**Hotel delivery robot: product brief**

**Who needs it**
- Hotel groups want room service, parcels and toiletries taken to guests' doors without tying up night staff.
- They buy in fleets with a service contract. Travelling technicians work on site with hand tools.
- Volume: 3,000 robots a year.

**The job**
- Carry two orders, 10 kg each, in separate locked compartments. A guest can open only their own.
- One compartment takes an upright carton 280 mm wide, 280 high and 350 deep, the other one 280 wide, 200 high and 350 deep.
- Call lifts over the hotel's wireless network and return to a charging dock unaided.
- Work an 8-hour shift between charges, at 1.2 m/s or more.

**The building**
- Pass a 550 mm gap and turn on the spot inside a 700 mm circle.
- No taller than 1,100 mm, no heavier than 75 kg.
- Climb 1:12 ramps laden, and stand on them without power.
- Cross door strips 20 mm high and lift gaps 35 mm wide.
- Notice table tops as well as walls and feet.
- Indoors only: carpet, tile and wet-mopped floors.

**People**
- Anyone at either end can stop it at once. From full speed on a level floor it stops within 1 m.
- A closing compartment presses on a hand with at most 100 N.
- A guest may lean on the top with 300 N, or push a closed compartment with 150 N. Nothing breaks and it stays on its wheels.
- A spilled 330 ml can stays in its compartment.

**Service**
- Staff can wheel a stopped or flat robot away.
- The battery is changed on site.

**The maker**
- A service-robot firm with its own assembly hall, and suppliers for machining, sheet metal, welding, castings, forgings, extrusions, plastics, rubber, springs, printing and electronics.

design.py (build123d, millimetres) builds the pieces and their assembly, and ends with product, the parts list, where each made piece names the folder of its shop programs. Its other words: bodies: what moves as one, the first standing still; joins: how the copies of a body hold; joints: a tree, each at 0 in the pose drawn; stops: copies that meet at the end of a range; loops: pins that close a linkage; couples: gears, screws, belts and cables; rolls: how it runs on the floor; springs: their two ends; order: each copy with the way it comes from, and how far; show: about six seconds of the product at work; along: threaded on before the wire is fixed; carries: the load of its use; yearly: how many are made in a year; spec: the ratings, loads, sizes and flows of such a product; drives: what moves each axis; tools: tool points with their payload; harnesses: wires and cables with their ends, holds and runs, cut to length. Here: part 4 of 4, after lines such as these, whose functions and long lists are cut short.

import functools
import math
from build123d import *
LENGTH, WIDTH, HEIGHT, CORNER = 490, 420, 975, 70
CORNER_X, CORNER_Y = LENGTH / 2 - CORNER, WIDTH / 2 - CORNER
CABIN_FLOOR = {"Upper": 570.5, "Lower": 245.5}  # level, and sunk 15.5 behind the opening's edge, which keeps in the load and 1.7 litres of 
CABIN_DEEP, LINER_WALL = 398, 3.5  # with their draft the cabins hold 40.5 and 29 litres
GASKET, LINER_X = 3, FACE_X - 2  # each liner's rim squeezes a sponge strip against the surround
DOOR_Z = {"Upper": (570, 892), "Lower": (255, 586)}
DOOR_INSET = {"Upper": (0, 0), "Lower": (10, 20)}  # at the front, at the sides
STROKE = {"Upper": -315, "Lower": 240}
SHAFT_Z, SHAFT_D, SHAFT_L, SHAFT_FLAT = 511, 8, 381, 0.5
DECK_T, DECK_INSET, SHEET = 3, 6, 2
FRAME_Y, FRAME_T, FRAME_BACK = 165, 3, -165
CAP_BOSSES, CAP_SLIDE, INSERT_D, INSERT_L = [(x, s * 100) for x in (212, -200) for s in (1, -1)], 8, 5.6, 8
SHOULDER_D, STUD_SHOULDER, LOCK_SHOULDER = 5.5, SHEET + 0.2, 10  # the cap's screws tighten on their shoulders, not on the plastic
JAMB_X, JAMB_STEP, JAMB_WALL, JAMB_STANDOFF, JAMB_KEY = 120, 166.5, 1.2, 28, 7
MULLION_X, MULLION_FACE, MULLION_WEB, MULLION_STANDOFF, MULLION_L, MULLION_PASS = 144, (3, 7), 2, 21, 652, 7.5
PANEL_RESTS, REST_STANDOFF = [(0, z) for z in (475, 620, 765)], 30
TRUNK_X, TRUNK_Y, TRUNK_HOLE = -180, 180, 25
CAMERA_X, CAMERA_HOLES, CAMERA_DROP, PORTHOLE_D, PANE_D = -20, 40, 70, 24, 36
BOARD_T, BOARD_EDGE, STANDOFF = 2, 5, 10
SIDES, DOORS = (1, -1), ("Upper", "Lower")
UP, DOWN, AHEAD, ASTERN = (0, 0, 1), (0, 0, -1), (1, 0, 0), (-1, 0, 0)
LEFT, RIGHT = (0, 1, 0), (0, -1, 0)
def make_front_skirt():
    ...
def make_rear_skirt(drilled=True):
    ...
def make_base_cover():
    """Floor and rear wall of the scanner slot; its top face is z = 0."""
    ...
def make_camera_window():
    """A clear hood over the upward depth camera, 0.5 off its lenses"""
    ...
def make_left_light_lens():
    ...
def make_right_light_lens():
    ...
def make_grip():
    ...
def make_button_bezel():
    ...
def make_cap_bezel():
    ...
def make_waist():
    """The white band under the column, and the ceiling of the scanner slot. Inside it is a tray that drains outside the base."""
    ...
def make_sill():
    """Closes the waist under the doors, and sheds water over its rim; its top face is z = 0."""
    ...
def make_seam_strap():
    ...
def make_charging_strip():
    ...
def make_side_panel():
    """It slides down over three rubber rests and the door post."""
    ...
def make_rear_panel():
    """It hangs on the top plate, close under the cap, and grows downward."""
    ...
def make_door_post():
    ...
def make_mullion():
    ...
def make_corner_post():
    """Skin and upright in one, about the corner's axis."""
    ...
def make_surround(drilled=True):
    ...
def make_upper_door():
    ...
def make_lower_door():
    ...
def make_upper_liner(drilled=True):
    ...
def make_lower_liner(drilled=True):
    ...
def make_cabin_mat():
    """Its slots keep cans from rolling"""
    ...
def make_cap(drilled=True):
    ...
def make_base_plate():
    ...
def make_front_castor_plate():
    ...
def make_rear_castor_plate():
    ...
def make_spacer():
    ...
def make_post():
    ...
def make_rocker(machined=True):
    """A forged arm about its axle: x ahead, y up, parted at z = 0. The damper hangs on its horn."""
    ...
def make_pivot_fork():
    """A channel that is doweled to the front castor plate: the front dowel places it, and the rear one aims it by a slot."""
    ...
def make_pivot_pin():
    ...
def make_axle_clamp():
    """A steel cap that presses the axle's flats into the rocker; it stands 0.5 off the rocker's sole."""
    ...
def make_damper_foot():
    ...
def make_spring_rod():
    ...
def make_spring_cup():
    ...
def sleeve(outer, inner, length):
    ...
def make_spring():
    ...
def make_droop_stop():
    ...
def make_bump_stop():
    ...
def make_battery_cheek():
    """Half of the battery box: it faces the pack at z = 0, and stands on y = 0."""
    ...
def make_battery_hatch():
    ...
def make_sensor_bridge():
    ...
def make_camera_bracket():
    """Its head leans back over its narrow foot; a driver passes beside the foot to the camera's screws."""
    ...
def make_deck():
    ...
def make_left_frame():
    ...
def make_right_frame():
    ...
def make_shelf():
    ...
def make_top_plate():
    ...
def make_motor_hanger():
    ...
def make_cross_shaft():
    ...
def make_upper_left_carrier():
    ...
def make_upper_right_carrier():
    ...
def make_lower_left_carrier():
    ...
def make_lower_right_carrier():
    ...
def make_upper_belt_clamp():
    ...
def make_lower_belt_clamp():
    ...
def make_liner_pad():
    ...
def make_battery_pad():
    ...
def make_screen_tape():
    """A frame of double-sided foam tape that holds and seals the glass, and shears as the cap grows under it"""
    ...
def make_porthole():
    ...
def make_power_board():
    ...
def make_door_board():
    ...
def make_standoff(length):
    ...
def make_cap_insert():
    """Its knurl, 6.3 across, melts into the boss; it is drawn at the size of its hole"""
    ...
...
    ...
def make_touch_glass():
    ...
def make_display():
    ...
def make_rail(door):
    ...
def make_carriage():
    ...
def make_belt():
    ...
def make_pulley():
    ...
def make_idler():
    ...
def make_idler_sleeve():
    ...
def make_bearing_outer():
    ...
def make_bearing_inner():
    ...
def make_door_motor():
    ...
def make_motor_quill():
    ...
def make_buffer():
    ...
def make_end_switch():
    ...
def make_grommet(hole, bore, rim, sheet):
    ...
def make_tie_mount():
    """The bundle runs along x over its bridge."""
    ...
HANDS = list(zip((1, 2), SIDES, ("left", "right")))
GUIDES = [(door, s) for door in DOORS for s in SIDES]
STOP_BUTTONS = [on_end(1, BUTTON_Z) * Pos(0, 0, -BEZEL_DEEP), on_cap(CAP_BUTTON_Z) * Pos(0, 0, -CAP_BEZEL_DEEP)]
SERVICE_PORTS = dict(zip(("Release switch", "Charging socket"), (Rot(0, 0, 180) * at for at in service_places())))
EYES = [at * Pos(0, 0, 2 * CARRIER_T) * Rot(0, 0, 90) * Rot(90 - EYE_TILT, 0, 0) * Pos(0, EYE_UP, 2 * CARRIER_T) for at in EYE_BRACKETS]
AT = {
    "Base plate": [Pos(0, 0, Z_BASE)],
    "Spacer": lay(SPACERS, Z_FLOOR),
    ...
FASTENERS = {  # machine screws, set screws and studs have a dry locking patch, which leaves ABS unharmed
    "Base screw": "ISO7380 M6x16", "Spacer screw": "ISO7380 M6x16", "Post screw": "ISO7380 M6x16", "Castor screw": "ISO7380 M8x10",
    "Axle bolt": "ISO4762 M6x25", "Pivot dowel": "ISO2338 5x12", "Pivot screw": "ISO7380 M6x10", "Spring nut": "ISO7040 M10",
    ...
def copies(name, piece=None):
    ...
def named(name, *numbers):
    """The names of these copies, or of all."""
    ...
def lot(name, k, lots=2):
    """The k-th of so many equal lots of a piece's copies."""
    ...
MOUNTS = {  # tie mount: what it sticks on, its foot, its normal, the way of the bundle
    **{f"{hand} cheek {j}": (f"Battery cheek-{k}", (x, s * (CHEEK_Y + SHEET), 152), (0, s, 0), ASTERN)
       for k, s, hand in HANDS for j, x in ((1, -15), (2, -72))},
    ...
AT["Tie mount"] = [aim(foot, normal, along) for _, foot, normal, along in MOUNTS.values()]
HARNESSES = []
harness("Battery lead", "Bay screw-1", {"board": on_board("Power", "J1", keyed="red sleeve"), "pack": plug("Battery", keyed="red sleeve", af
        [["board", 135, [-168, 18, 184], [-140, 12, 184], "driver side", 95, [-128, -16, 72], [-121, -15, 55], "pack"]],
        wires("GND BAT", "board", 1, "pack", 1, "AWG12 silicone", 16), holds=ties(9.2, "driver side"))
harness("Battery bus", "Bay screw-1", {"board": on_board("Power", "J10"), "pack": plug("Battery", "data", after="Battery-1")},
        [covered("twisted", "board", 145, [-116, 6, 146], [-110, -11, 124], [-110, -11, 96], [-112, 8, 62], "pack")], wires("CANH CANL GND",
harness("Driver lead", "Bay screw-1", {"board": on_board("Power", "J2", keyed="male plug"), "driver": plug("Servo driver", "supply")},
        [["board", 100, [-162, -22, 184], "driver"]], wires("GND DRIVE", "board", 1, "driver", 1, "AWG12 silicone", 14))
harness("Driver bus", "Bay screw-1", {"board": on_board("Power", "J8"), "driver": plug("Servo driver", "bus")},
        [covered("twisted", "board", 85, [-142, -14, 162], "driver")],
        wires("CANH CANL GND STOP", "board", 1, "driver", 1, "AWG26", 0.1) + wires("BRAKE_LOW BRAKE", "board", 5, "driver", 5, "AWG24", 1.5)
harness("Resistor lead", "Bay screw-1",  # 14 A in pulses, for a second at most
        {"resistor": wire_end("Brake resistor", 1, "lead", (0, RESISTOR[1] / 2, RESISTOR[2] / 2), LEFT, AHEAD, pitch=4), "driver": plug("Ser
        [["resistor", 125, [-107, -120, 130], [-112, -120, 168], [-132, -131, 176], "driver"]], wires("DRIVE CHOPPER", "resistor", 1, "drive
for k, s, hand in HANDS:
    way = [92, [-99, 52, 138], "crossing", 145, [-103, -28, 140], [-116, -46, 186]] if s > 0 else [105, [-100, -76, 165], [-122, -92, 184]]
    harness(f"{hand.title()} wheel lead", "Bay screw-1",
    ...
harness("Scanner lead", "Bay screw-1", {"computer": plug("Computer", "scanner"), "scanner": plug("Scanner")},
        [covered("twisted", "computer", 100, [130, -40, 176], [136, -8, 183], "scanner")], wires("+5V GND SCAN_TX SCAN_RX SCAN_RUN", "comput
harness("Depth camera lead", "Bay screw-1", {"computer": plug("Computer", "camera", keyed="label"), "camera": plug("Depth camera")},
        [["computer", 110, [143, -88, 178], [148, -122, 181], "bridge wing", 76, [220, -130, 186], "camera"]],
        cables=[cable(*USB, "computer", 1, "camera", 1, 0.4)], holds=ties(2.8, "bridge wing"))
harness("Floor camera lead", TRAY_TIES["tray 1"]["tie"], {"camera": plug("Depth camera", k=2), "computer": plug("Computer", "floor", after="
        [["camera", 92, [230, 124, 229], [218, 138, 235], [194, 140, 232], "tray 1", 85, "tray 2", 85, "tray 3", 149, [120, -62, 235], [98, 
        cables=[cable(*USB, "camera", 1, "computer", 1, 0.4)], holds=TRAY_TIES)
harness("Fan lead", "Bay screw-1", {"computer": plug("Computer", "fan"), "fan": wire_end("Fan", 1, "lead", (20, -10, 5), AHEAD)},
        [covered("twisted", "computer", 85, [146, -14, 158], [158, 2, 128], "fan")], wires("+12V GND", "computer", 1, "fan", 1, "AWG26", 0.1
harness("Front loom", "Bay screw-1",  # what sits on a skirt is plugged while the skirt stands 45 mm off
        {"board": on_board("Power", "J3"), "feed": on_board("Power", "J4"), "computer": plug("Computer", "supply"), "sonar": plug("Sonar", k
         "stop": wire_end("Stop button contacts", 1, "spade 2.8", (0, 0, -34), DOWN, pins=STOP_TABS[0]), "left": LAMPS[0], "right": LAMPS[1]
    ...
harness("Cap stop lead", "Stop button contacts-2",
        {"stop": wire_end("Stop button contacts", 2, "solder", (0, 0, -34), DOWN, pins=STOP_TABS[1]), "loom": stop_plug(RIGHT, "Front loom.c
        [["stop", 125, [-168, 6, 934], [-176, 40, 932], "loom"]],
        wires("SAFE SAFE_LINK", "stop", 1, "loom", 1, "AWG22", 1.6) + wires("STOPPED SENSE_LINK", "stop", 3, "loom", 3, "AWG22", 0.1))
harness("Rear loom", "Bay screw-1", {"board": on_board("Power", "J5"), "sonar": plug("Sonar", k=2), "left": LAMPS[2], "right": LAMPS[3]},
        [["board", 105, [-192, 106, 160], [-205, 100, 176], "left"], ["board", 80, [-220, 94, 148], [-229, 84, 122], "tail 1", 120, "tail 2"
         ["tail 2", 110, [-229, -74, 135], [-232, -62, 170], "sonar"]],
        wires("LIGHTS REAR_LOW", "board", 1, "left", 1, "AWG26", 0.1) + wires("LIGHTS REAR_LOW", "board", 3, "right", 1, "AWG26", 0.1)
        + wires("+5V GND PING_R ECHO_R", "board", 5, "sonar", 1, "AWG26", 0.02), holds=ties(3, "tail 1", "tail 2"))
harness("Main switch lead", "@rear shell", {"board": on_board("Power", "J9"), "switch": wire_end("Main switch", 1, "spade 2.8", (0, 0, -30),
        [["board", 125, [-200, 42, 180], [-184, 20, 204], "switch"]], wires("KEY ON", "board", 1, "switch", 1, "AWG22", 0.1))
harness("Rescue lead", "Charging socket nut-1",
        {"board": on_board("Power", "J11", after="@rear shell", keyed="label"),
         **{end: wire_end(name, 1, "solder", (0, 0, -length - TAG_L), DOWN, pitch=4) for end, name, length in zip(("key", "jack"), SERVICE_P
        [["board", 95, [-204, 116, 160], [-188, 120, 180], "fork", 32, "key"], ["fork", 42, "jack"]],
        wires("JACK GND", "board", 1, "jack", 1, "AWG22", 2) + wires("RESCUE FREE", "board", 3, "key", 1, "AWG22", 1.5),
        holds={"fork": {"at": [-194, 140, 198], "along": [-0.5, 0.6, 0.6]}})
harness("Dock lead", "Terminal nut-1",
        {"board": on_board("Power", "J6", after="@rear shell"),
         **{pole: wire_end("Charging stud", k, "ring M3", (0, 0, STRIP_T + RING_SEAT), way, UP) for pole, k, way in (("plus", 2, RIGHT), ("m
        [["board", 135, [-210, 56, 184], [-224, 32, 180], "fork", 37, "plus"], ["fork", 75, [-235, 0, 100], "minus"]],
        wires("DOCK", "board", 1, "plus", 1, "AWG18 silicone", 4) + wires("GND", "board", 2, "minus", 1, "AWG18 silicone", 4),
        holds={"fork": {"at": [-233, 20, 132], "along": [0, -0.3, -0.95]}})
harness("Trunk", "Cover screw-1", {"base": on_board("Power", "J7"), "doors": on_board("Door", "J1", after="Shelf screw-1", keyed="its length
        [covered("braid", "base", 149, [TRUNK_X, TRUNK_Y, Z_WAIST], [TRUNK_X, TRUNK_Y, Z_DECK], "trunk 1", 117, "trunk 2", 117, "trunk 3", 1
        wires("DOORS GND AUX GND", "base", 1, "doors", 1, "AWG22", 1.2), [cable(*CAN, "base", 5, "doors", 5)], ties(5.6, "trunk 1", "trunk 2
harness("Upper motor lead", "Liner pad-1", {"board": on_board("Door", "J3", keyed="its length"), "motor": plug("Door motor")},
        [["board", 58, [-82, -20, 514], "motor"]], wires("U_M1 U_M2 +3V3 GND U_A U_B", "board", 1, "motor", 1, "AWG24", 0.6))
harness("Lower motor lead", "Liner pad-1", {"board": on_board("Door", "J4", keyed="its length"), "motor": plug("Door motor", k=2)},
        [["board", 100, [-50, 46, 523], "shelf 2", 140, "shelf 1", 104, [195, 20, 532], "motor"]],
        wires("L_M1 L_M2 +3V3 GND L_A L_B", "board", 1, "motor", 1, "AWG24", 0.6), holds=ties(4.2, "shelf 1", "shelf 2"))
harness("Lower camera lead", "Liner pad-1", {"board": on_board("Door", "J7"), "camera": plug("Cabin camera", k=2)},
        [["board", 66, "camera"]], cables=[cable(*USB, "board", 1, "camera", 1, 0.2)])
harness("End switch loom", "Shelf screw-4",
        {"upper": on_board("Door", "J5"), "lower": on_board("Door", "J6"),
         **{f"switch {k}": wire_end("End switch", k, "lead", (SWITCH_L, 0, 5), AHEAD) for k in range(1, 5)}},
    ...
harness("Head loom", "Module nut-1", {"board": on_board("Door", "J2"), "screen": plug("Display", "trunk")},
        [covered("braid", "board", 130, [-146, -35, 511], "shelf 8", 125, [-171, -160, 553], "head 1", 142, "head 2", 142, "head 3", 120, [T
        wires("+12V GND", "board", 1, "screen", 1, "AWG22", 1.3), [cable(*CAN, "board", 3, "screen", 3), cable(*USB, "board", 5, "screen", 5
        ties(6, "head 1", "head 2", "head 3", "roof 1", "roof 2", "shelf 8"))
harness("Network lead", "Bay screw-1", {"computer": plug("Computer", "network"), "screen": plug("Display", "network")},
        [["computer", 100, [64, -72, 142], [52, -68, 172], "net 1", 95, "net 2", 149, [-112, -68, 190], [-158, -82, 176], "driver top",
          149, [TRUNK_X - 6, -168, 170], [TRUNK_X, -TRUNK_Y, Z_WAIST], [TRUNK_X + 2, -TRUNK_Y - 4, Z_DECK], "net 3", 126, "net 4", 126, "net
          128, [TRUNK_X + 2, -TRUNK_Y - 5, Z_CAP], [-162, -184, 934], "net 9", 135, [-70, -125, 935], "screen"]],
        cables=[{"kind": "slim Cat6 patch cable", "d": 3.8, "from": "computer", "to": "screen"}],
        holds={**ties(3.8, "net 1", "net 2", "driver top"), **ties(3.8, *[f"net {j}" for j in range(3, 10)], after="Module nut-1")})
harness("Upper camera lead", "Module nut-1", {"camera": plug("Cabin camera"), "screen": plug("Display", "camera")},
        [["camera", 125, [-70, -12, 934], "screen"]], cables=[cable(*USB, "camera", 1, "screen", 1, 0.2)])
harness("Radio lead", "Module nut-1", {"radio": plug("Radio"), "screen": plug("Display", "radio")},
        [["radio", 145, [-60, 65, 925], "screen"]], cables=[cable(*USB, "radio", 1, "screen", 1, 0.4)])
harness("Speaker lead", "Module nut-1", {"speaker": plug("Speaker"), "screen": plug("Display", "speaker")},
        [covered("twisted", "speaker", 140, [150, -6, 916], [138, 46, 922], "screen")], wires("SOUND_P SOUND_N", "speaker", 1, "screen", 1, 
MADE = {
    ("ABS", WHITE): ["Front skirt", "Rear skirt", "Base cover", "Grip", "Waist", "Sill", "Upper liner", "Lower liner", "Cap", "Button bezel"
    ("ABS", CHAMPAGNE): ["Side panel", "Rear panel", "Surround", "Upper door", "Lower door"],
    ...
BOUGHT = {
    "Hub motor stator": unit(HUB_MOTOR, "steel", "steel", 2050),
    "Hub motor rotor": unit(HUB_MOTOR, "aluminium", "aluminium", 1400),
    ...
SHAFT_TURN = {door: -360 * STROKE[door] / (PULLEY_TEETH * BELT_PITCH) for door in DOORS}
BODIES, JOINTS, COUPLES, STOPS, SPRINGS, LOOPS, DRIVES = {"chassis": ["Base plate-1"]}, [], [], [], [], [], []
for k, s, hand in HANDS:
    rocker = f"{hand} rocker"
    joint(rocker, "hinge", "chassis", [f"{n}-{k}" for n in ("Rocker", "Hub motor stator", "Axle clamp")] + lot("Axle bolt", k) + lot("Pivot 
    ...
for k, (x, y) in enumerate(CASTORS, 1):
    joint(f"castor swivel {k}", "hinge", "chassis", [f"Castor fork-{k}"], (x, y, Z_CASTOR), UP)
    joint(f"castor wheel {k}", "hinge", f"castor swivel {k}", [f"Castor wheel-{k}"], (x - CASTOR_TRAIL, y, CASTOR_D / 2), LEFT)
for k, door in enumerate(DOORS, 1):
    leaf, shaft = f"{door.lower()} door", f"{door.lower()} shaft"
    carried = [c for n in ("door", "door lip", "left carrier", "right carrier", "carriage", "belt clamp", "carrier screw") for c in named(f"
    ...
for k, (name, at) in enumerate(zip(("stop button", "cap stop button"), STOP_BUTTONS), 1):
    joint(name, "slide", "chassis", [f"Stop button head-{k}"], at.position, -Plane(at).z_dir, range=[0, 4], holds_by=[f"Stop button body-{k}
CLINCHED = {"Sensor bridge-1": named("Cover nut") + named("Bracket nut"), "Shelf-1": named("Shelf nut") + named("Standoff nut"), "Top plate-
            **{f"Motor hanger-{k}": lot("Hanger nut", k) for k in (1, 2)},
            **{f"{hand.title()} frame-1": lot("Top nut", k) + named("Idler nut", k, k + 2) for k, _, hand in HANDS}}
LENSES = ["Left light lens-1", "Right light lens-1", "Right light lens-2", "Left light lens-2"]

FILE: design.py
JOINS = [
    *[[f"Pivot bush-{k}", f"Rocker-{(k + 1) // 2}", "press"] for k in range(1, 5)],  # sold oversize, drawn as fitted
    *[[c, "Front castor plate-1", "press"] for c in named("Pivot dowel")],  # m6 in H7
    *[[f"Bearing outer ring-{k}", "Left frame-1" if k % 2 else "Right frame-1", "glue"] for k in range(1, 5)],  # retaining compound in an H7 seat
    *[[c, host, "press"] for host, names in CLINCHED.items() for c in names],
    *[[f"{n} stop-{k}", f"Spring rod-{k}", "press"] for n in ("Bump", "Droop") for k in (1, 2)],
    *[[c, "Front skirt-1" if k < 3 else "Rear skirt-1", "glue"] for k, c in enumerate(LENSES, 1)],
    *[[f"Charging stud-{k}", f"Charging strip-{(k + 1) // 2}", "press"] for k in range(1, 5)],
    *[[f"LED strip-{k}", c, "glue"] for k, c in enumerate(LENSES, 1)],
    *[[c, "Front skirt-1", "glue"] for c in ("Sonar-1", "Button bezel-1", "Bumper strip-1")],
    *[[c, "Rear skirt-1", "glue"] for c in ("Sonar-2", "Grip-1", "Grip-2")],
    *[[c, "Cap-1", "press"] for c in named("Cap insert")],  # knurled and set in hot
    *[[c, "Battery hatch-1", "glue"] for c in named("Battery pad")],
    *[[c, mount[0], "glue"] for c, mount in zip(named("Tie mount"), MOUNTS.values())],
    *[[f"{n}-{k}", f"{cabin} liner-1", "glue"] for k, cabin in enumerate(DOORS, 1) for n in ("Porthole", "Cabin mat")],
    *[[c, f"{door} door-1", "glue"] for door in DOORS for c in named(f"{door} door lip")],
    *[[f"{cabin} gasket-1", f"{cabin} liner-1", "glue"] for cabin in DOORS],
    *[[c, "Shelf-1", "glue"] for c in named("Liner pad")],
    ["Camera window-1", "Base cover-1", "glue"], ["Cap bezel-1", "Cap-1", "glue"], ["Screen tape-1", "Cap-1", "glue"], ["Touch glass-1", "Screen tape-1", "glue"],
]


def put(names, way=None, travel=40, **more):
    names = names if isinstance(names, list) else named(names) if names in AT else [names]
    return {"put": names, **({"from": list(way), "travel": travel} if way else {}), **more}


def group(name, steps, way=None, travel=40, **more):
    return [{"group": name, "steps": steps}, put("@" + name, way, travel, **more)]


def stick_mounts(*hosts):
    ways = {}
    for c, (host, _, normal, _) in zip(named("Tie mount"), MOUNTS.values()):
        if host in hosts:
            ways.setdefault(normal, []).append(c)
    return [put(names, way, 15) for way, names in ways.items()]


def drive_unit(k, s, hand):
    inboard = (0, -s, 0)
    return [*group(f"{hand} drive", [
        put(f"Rocker-{k}"), put(f"Pivot bush-{2 * k - 1}", LEFT), put(f"Pivot bush-{2 * k}", RIGHT),
        put([f"{n}-{k}" for n in ("Hub motor stator", "Hub motor rotor", "Tyre")], DOWN, 160),
        put(f"Axle clamp-{k}", DOWN, 90), put(lot("Axle bolt", k), DOWN, 110),
        *group(f"{hand} strut", [put(f"Damper foot-{k}"), put([f"Damper tube-{k}", f"Damper rod-{k}"], inboard), put(f"Damper screw-{2 * k}", inboard)], inboard, 60),
        put(f"Damper screw-{2 * k - 1}", inboard),
    ], UP, 260), put(f"Pivot pin-{k}", inboard, 60), put(f"Pivot clip-{k}", ASTERN, 20), put(lot("Foot screw", k), DOWN)]


def eye_unit(k):
    look = Plane(EYES[k - 1]).z_dir
    return [put(f"Camera bracket-{k}"), put(f"Depth camera-{k}", look), put(lot("Depth camera screw", k, 3), -look)]


def frame_unit(k, s, hand):
    out, guides, hidden = (0, s, 0), (k, k + 2), lot("Rail screw", k)[7:9]
    return group(f"{hand} side", [
        put(f"{hand.title()} frame"), put(lot("Top nut", k), DOWN, 15), put(named("Idler nut", *guides), (0, -s, 0)), *stick_mounts(f"{hand.title()} frame-1"),
        *[put([f"Bearing outer ring-{n}", f"Bearing inner ring-{n}"], out) for n in guides],
        *[put([f"{door} rail-{k}", f"{door} carriage-{k}"], out) for door in DOORS],
        put([c for c in lot("Rail screw", k) if c not in hidden], out), put(hidden, out, aside={f"{door} carriage-{k}": [0, 0, STROKE[door] / 2] for door in DOORS}),
        put(lot("Buffer", k), out), put(lot("Buffer screw", k), out),
        *([put("End switch", out), put("Switch screw", out), put("Lead grommet", out)] if s > 0 else []),
    ], out, 80)


def belt_unit(k, s):
    """Pulley and idler are laid into the slack belt on the bench, and go on with it from the side."""
    steps = [put(f"Belt-{k}"), put(f"Pulley-{k}", path=[[0, 0, 60], [0, 40 * s, 0]]), put([f"Idler-{k}", f"Idler sleeve-{k}"], path=[[0, 0, -60], [0, 40 * s, 0]])]
    return [*group(f"belt {k}", steps, (0, s, 0), 50), put(f"Idler screw-{k}", (0, s, 0))]


def door_unit(k, door):
    return group(f"{door.lower()} leaf", [
        put(f"{door} door"), put([f"{door} left carrier-1", f"{door} right carrier-1"], ASTERN), put(lot("Door screw", k), ASTERN, 140),
        *[put(c, way) for c, way in zip(named(f"{door} door lip"), (DOWN, UP))],
    ], AHEAD, 200)


def cabin_unit(k, cabin):
    steps = [put(f"{cabin} liner"), put(f"Porthole-{k}", UP), put(f"Cabin mat-{k}", path=[[0, 0, 20], [CABIN_DEEP, 0, 0]]), put(f"{cabin} gasket", AHEAD)]
    return group(f"{cabin.lower()} cabin", steps, AHEAD, 490)


def cap_stop_unit():
    out = Plane(STOP_BUTTONS[1]).z_dir
    return [put("Cap bezel", out), put(["Stop button body-2", "Stop button head-2"], out, 50),
            *[put(f"Stop button {n}-2", path=[list(out * -20), [0, 0, -50]]) for n in ("nut", "contacts")]]


def from_both_sides(name, travel=40):
    return [put(lot(name, k), (0, s, 0), travel) for k, s, _ in HANDS]


ORDER = [
    put("Base plate"), put(named("Spacer") + named("Spring rod"), UP), put("Base screw", DOWN), put("Droop stop", UP, 170),
    *[step for k, bay in ((1, "Front"), (2, "Rear")) for step in group(f"{bay.lower()} castors", [
        put(f"{bay} castor plate"), put(lot("Post", k), UP), put(lot("Post screw", k, 4), DOWN),
        *[put([f"Castor {n}-{j}" for n in ("top", "fork", "wheel")], DOWN) for j in (2 * k - 1, 2 * k)],
        *[put(lot("Castor screw", k)[j - 1::2], path=[[0, 0, -25], [0, 6 * s, 0], [0, 0, -90]]) for j, s, _ in HANDS],
    ], UP, 220)],
    put("Spacer screw", UP), put("Battery cheek", UP, 220), put("Battery screw", UP, 220),
    *stick_mounts("Battery cheek-1", "Battery cheek-2", "Front castor plate-1", "Rear castor plate-1"),
    put("Pivot dowel", UP), put("Pivot fork", UP), put("Pivot screw", UP, 60), *[step for hand in HANDS for step in drive_unit(*hand)],
    put("Spring", UP, 130), put("Bump stop", UP, 110), put("Spring cup", UP), put("Spring nut", UP),
    put(named("Standoff", 1, 2, 3, 4), UP), put("Power board", UP, 140), put(lot("Board screw", 1), UP),
    put(["Servo driver-1", "Brake resistor-1", "Computer-1", "Fan-1"], UP, 140),
    put(named("Resistor screw") + named("Computer screw") + named("Fan screw"), UP, 60), *stick_mounts("Servo driver-1"),
    *group("sensors", [
        *eye_unit(1), put("Sensor bridge", DOWN), put(CLINCHED["Sensor bridge-1"], DOWN, 80),
        put(lot("Depth camera screw", 3, 3), UP), put("Scanner", UP), put("Scanner screw", DOWN, 80), *stick_mounts("Sensor bridge-1"),
    ], UP, 140),
    put("Bay screw", UP, 120),
    put("Battery", DOWN, 200), *group("hatch", [put("Battery hatch"), put("Battery pad", UP)], DOWN, 50), put("Hatch screw", DOWN),
    *group("rear shell", [
        put("Rear skirt"), put(LENSES[2:], AHEAD), put(lot("LED strip", 2), AHEAD), put("Sonar-2", AHEAD),
        put(["Grip-1", "Seam strap-1"], RIGHT), put(["Grip-2", "Seam strap-2"], LEFT), put(named("Seam screw", 3, 4), LEFT), put(named("Seam screw", 7, 8), RIGHT),
        *[step for k in (1, 2) for step in group(f"contact {k}", [put(f"Charging strip-{k}"), put(lot("Charging stud", k), ASTERN)], ASTERN, 40)],
        *[put(n, AHEAD) for n in ("Charging washer", "Charging nut", "Terminal washer", "Terminal nut")],
        put("Main switch", ASTERN), put("Main switch nut", AHEAD),
        *[step for name, at in SERVICE_PORTS.items() for step in (put(name, Plane(at).z_dir, 30), put(f"{name} nut", path=[list(Plane(at).z_dir * -19), [0, 0, 30]]))],
    ], ASTERN, 280),
    *group("front shell", [
        put("Front skirt"), put(LENSES[:2], ASTERN), put(lot("LED strip", 1), ASTERN), put("Sonar-1", ASTERN), put("Button bezel", AHEAD), put("Bumper strip", AHEAD, 130),
        put(["Stop button body-1", "Stop button head-1"], AHEAD, 50), put("Stop button nut-1", ASTERN), put("Stop button contacts-1", ASTERN),
    ], AHEAD, 260),
    put("Skirt screw", DOWN), put(named("Seam screw", 1, 2), LEFT), put(named("Seam screw", 5, 6), RIGHT),
    *group("slot floor", [put("Base cover"), put("Camera window", UP)], UP, 80), put("Cover screw", UP, 80),
    *group("waist", [
        put("Waist"), *group("floor camera", eye_unit(2), UP, 50), put("Bracket screw", UP), *stick_mounts("Waist-1"),
        put("Sill", UP), put("Waist screw", DOWN),
    ], UP, 60),
    *group("deck", [put("Deck"), put("Deck grommet", UP), put("Corner post", UP), put(lot("Corner screw", 1), DOWN)], UP, 60),
    put("Deck screw", UP),
    *[step for hand in HANDS for step in frame_unit(*hand)],
    *[put(named("Post screw", 4 + k, 6 + k), path=[[0, 0, 30], [0, 60 * s, 0]]) for k, s, _ in HANDS],
    *group("shelf", [
        put("Shelf"), put("Standoff nut", UP), put(lot("Shelf nut", 1), RIGHT), put(lot("Shelf nut", 2), LEFT),
        *stick_mounts("Shelf-1"), put(named("Standoff", 5, 6, 7, 8) + named("Camera standoff"), DOWN), put("Door board", DOWN, 90), put(lot("Board screw", 2), DOWN),
        put("Cabin camera-2", DOWN), put("Camera screw", DOWN),
        *[step for k, way, back in ((1, RIGHT, LEFT), (2, LEFT, RIGHT)) for step in group(f"door motor {k}", [
            put(f"Motor hanger-{k}"), put(lot("Hanger nut", k), DOWN),
            put([f"Door motor-{k}", f"Door motor quill-{k}"], back, 50), put(lot("Motor screw", k, 3), way)], DOWN, 100)],
        put(lot("Motor screw", 3, 3), UP), put("Liner pad", UP),
    ], UP, 430),
    *from_both_sides("Shelf screw"),
    put("Cross shaft", LEFT, 400), put(named("Shim", 1, 3), LEFT), put(named("Shim", 2, 4), RIGHT),
    *[step for k, (_, s) in enumerate(GUIDES, 1) for step in belt_unit(k, s)], put("Set screw", DOWN),
    *group("roof", [put("Top plate"), put("Module stud", DOWN), put("Cap nut", AHEAD), put("Lintel nut", UP)], UP, 40), put(named("Top screw") + lot("Corner screw", 2), UP),
    put(["Cabin camera-1", "Speaker-1", "Radio-1", *named("Top grommet")], UP), *stick_mounts("Top plate-1"), put("Module nut", UP),
    *cabin_unit(1, "Upper"), *cabin_unit(2, "Lower"),
    put(lot("Liner screw", 1), RIGHT), put(lot("Liner screw", 2), LEFT), put("Surround", AHEAD, 90), put("Surround screw", AHEAD, 80), put("Lintel screw", DOWN),
    *door_unit(2, "Lower"), *from_both_sides("Lower belt clamp"), *from_both_sides("Lower carrier screw"),
    *from_both_sides("Mullion standoff"), *[put(f"Mullion-{k}", path=[[0, 5 * s, 0], [-10, 0, 0], [0, 40 * s, 0]]) for k, s, _ in HANDS], *from_both_sides("Mullion screw"),
    *from_both_sides("Upper belt clamp"), *door_unit(1, "Upper"), *from_both_sides("Upper carrier screw"),
    *[step for n in ("Rest standoff", "Panel rest", "Rest screw", "Post standoff") for step in from_both_sides(n)],
    *[put(f"Door post-{k}", path=[[-10, 0, 0], [0, 40 * s, 0]]) for k, s, _ in HANDS], *from_both_sides("Door post screw"),
    put("Side panel", UP, 720), put("Rear panel", UP, 720),
    *group("head", [
        put("Cap"), put("Cap insert", DOWN), put("Cap stud", DOWN), *cap_stop_unit(), put("Screen tape", UP), put(["Touch glass-1", "Display-1"], UP),
    ], path=[[-CAP_SLIDE, 0, 0], [0, 0, 70]]),
    put("Cap screw", ASTERN),
]

if __name__ == "__main__":
    assembly = Compound(children=[
        *copies("Base plate", make_base_plate()),  # Base plate
        *copies("Spacer", make_spacer()),  # Spacer
        *copies("Base screw"),  # Base screw
        *copies("Front castor plate", make_front_castor_plate()),  # Front castor plate
        *copies("Rear castor plate", make_rear_castor_plate()),  # Rear castor plate
        *copies("Spacer screw"),  # Spacer screw
        *copies("Post", make_post()),  # Post
        *copies("Post screw"),  # Post screw
        *copies("Castor top", make_castor_top()),  # Castor top
        *copies("Castor fork", make_castor_fork()),  # Castor fork
        *copies("Castor wheel", make_castor_wheel()),  # Castor wheel
        *copies("Castor screw"),  # Castor screw
        *copies("Hub motor stator", make_hub_axle()),  # Hub motor stator
        *copies("Hub motor rotor", make_hub_rotor()),  # Hub motor rotor
        *copies("Tyre", make_tyre()),  # Tyre
        *copies("Axle clamp", make_axle_clamp()),  # Axle clamp
        *copies("Axle bolt"),  # Axle bolt
        *copies("Rocker", make_rocker()),  # Rocker
        *copies("Pivot fork", make_pivot_fork()),  # Pivot fork
        *copies("Pivot dowel"),  # Pivot dowel
        *copies("Pivot bush", make_pivot_bush()),  # Pivot bush
        *copies("Pivot pin", make_pivot_pin()),  # Pivot pin
        *copies("Pivot clip", make_pivot_clip()),  # Pivot clip
        *copies("Pivot screw"),  # Pivot screw
        *copies("Spring rod", make_spring_rod()),  # Spring rod
        *copies("Droop stop", make_droop_stop()),  # Droop stop
        *copies("Bump stop", make_bump_stop()),  # Bump stop
        *copies("Spring", make_spring()),  # Spring
        *copies("Spring cup", make_spring_cup()),  # Spring cup
        *copies("Spring nut"),  # Spring nut
        *copies("Damper tube", make_damper_tube()),  # Damper tube
        *copies("Damper rod", make_damper_rod()),  # Damper rod
        *copies("Damper screw", make_damper_screw()),  # Damper screw
        *copies("Damper foot", make_damper_foot()),  # Damper foot
        *copies("Foot screw"),  # Foot screw
        *copies("Battery", make_battery()),  # Battery
        *copies("Battery cheek", make_battery_cheek()),  # Battery cheek
        *copies("Battery screw"),  # Battery screw
        *copies("Battery hatch", make_battery_hatch()),  # Battery hatch
        *copies("Battery pad", make_battery_pad()),  # Battery pad
        *copies("Hatch screw"),  # Hatch screw
        *copies("Main switch", make_main_switch()),  # Main switch
        *copies("Main switch nut", make_panel_nut()),  # Main switch nut
        *copies("Servo driver", make_servo_driver()),  # Servo driver
        *copies("Brake resistor", make_brake_resistor()),  # Brake resistor
        *copies("Resistor screw"),  # Resistor screw
        *copies("Bay screw"),  # Bay screw
        *copies("Standoff", make_standoff(STANDOFF)),  # Standoff
        *copies("Power board", make_power_board()),  # Power board
        *copies("Door board", make_door_board()),  # Door board
        *copies("Board screw"),  # Board screw
        *copies("Computer", make_computer()),  # Computer
        *copies("Computer screw"),  # Computer screw
        *copies("Fan", make_fan()),  # Fan
        *copies("Fan screw"),  # Fan screw
        *copies("Sensor bridge", make_sensor_bridge()),  # Sensor bridge
        *copies("Cover nut"),  # Cover nut
        *copies("Bracket nut"),  # Bracket nut
        *copies("Scanner", make_scanner()),  # Scanner
        *copies("Scanner screw"),  # Scanner screw
        *copies("Camera bracket", make_camera_bracket()),  # Camera bracket
        *copies("Depth camera", make_depth_camera()),  # Depth camera
        *copies("Depth camera screw"),  # Depth camera screw
        *copies("Bracket screw"),  # Bracket screw
        *copies("Front skirt", make_front_skirt()),  # Front skirt
        *copies("Rear skirt", make_rear_skirt()),  # Rear skirt
        *copies("Skirt screw"),  # Skirt screw
        *copies("Seam strap", make_seam_strap()),  # Seam strap
        *copies("Seam screw"),  # Seam screw
        *copies("Grip", make_grip()),  # Grip
        *copies("Left light lens", make_left_light_lens()),  # Left light lens
        *copies("Right light lens", make_right_light_lens()),  # Right light lens
        *copies("Bumper strip", make_bumper_strip()),  # Bumper strip
        *copies("Release switch", make_release_switch()),  # Release switch
        *copies("Release switch nut", make_service_nut()),  # Release switch nut
        *copies("Charging socket", make_charging_socket()),  # Charging socket
        *copies("Charging socket nut", make_service_nut()),  # Charging socket nut
        *copies("LED strip", make_led_strip()),  # LED strip
        *copies("Sonar", make_sonar()),  # Sonar
        *copies("Button bezel", make_button_bezel()),  # Button bezel
        *copies("Cap bezel", make_cap_bezel()),  # Cap bezel
        *copies("Stop button body", make_stop_body()),  # Stop button body

        *copies("Stop button head", make_stop_head()),  # Stop button head
        *copies("Stop button nut", make_panel_nut()),  # Stop button nut
        *copies("Stop button contacts", make_stop_contacts()),  # Stop button contacts
        *copies("Charging strip", make_charging_strip()),  # Charging strip
        *copies("Charging stud"),  # Charging stud
        *copies("Charging washer"),  # Charging washer
        *copies("Charging nut"),  # Charging nut
        *copies("Terminal washer"),  # Terminal washer
        *copies("Terminal nut"),  # Terminal nut
        *copies("Base cover", make_base_cover()),  # Base cover
        *copies("Camera window", make_camera_window()),  # Camera window
        *copies("Cover screw"),  # Cover screw
        *copies("Waist", make_waist()),  # Waist
        *copies("Sill", make_sill()),  # Sill
        *copies("Waist screw"),  # Waist screw
        *copies("Deck", make_deck()),  # Deck
        *copies("Deck screw", make_deck_screw()),  # Deck screw
        *copies("Corner post", make_corner_post()),  # Corner post
        *copies("Corner screw"),  # Corner screw
        *copies("Left frame", make_left_frame()),  # Left frame
        *copies("Right frame", make_right_frame()),  # Right frame
        *copies("Shelf", make_shelf()),  # Shelf
        *copies("Shelf screw"),  # Shelf screw
        *copies("Shelf nut"),  # Shelf nut
        *copies("Standoff nut"),  # Standoff nut
        *copies("Top nut"),  # Top nut
        *copies("Hanger nut"),  # Hanger nut
        *copies("Idler nut"),  # Idler nut
        *copies("Top plate", make_top_plate()),  # Top plate
        *copies("Top screw"),  # Top screw
        *copies("Motor hanger", make_motor_hanger()),  # Motor hanger
        *copies("Door motor", make_door_motor()),  # Door motor
        *copies("Door motor quill", make_motor_quill()),  # Door motor quill
        *copies("Motor screw"),  # Motor screw
        *copies("Cross shaft", make_cross_shaft()),  # Cross shaft
        *copies("Bearing outer ring", make_bearing_outer()),  # Bearing outer ring
        *copies("Bearing inner ring", make_bearing_inner()),  # Bearing inner ring
        *copies("Shim", sleeve(10, SHAFT_D + 0.05, 0.4)),  # Shim
        *copies("Pulley", make_pulley()),  # Pulley
        *copies("Set screw"),  # Set screw
        *copies("Idler", make_idler()),  # Idler
        *copies("Idler sleeve", make_idler_sleeve()),  # Idler sleeve
        *copies("Idler screw"),  # Idler screw
        *copies("Belt", make_belt()),  # Belt
        *copies("Upper rail", make_rail("Upper")),  # Upper rail
        *copies("Lower rail", make_rail("Lower")),  # Lower rail
        *copies("Upper carriage", make_carriage()),  # Upper carriage
        *copies("Lower carriage", make_carriage()),  # Lower carriage
        *copies("Rail screw"),  # Rail screw
        *copies("Buffer", make_buffer()),  # Buffer
        *copies("Buffer screw"),  # Buffer screw
        *copies("Mullion standoff", make_standoff(MULLION_STANDOFF)),  # Mullion standoff
        *copies("Mullion", make_mullion()),  # Mullion
        *copies("Mullion screw"),  # Mullion screw
        *copies("Post standoff", make_standoff(JAMB_STANDOFF)),  # Post standoff
        *copies("Door post", make_door_post()),  # Door post
        *copies("Door post screw"),  # Door post screw
        *copies("Rest standoff", make_standoff(REST_STANDOFF)),  # Rest standoff
        *copies("Panel rest", make_buffer()),  # Panel rest
        *copies("Rest screw"),  # Rest screw
        *copies("End switch", make_end_switch()),  # End switch
        *copies("Switch screw"),  # Switch screw
        *copies("Lead grommet", make_grommet(12, 8, 16, FRAME_T)),  # Lead grommet
        *copies("Upper belt clamp", make_upper_belt_clamp()),  # Upper belt clamp
        *copies("Lower belt clamp", make_lower_belt_clamp()),  # Lower belt clamp
        *copies("Upper left carrier", make_upper_left_carrier()),  # Upper left carrier
        *copies("Upper right carrier", make_upper_right_carrier()),  # Upper right carrier
        *copies("Lower left carrier", make_lower_left_carrier()),  # Lower left carrier
        *copies("Lower right carrier", make_lower_right_carrier()),  # Lower right carrier
        *copies("Upper carrier screw"),  # Upper carrier screw
        *copies("Lower carrier screw"),  # Lower carrier screw
        *copies("Upper door", make_upper_door()),  # Upper door
        *copies("Lower door", make_lower_door()),  # Lower door
        *copies("Upper door lip", make_door_lip("Upper")),  # Upper door lip
        *copies("Lower door lip", make_door_lip("Lower")),  # Lower door lip
        *copies("Door screw"),  # Door screw
        *copies("Upper liner", make_upper_liner()),  # Upper liner
        *copies("Lower liner", make_lower_liner()),  # Lower liner
        *copies("Upper gasket", make_gasket("Upper")),  # Upper gasket
        *copies("Lower gasket", make_gasket("Lower")),  # Lower gasket
        *copies("Liner screw"),  # Liner screw
        *copies("Cabin mat", make_cabin_mat()),  # Cabin mat
        *copies("Liner pad", make_liner_pad()),  # Liner pad
        *copies("Porthole", make_porthole()),  # Porthole
        *copies("Cabin camera", make_cabin_camera()),  # Cabin camera
        *copies("Camera standoff", make_standoff(CAMERA_DROP)),  # Camera standoff
        *copies("Speaker", make_speaker()),  # Speaker
        *copies("Radio", make_radio()),  # Radio
        *copies("Camera screw"),  # Camera screw
        *copies("Module stud"),  # Module stud
        *copies("Module nut"),  # Module nut
        *copies("Deck grommet", make_grommet(TRUNK_HOLE, 19, 31, DECK_T)),  # Deck grommet
        *copies("Top grommet", make_grommet(TRUNK_HOLE, 19, 31, SHEET)),  # Top grommet
        *copies("Surround", make_surround()),  # Surround
        *copies("Surround screw"),  # Surround screw
        *copies("Lintel screw"),  # Lintel screw
        *copies("Lintel nut"),  # Lintel nut
        *copies("Side panel", make_side_panel()),  # Side panel
        *copies("Rear panel", make_rear_panel()),  # Rear panel
        *copies("Cap", make_cap()),  # Cap
        *copies("Screen tape", make_screen_tape()),  # Screen tape
        *copies("Touch glass", make_touch_glass()),  # Touch glass
        *copies("Display", make_display()),  # Display
        *copies("Cap insert", make_cap_insert()),  # Cap insert
        *copies("Cap stud", make_shoulder_screw(STUD_SHOULDER)),  # Cap stud
        *copies("Cap nut"),  # Cap nut
        *copies("Cap screw", make_shoulder_screw(LOCK_SHOULDER)),  # Cap screw
        *copies("Tie mount", make_tie_mount()),  # Tie mount
    ])

product = {
    "name": "Hotel delivery robot",
    "yearly": 3000,
    "pieces": {
        **{n: {"folder": n.lower().replace(" ", "_"), "material": material, "finish": finish} for (material, finish), names in MADE.items() for n in names},
        **BOUGHT,
        **{n: {"bought": size} for n, size in FASTENERS.items()},
    },
    "bodies": BODIES, "joins": JOINS, "joints": JOINTS, "stops": STOPS, "couples": COUPLES, "springs": SPRINGS, "loops": LOOPS, "drives": DRIVES,
    "rolls": {"along": [1, 0, 0], "wheels": [[f"{hand} wheel", f"Tyre-{k}"] for k, _, hand in HANDS] + [[f"castor wheel {k}", f"Castor wheel-{k}"] for k in range(1, 5)]},
    "tools": [{"on": f"{cabin} liner-1", "at": [LINER_X - CABIN_DEEP / 2, 0, CABIN_FLOOR[cabin]], "payload_kg": 10} for cabin in DOORS],
    "carries": [{"on": [f"{cabin} liner-1"], "newtons": 100} for cabin in DOORS],
    "order": ORDER, "harnesses": HARNESSES,
    "show": [{"move": {"roll": 500}, "seconds": 1.5}, {"light": True, "seconds": 0.3},
             {"move": {"upper shaft": SHAFT_TURN["Upper"]}, "seconds": 3.2, "steady": True},
             {"move": {"upper shaft": 0, "lower shaft": SHAFT_TURN["Lower"]}, "seconds": 3.2, "steady": True}],
    "spec": {"size": [LENGTH, WIDTH, HEIGHT], "grams": 63000, "volts": 25.6, "watts": 70, "run_hours": 8, "loads": [
        {"on": "Cap-1", "newtons": 300, "way": list(DOWN), "at": [-CORNER_X, 0, HEIGHT]},  # a guest leans on it
        *[{"on": f"{door} door-1", "newtons": 150, "way": list(ASTERN), "at": [LENGTH / 2 - DOOR_INSET[door][0], 0, sum(DOOR_Z[door]) / 2]} for door in DOORS],
        *[{"joint": f"{door.lower()} shaft", "newton_metres": 1.5} for door in DOORS],
        *[{"joint": f"{hand} wheel", "newton_metres": 16} for _, _, hand in HANDS],
    ]},
}
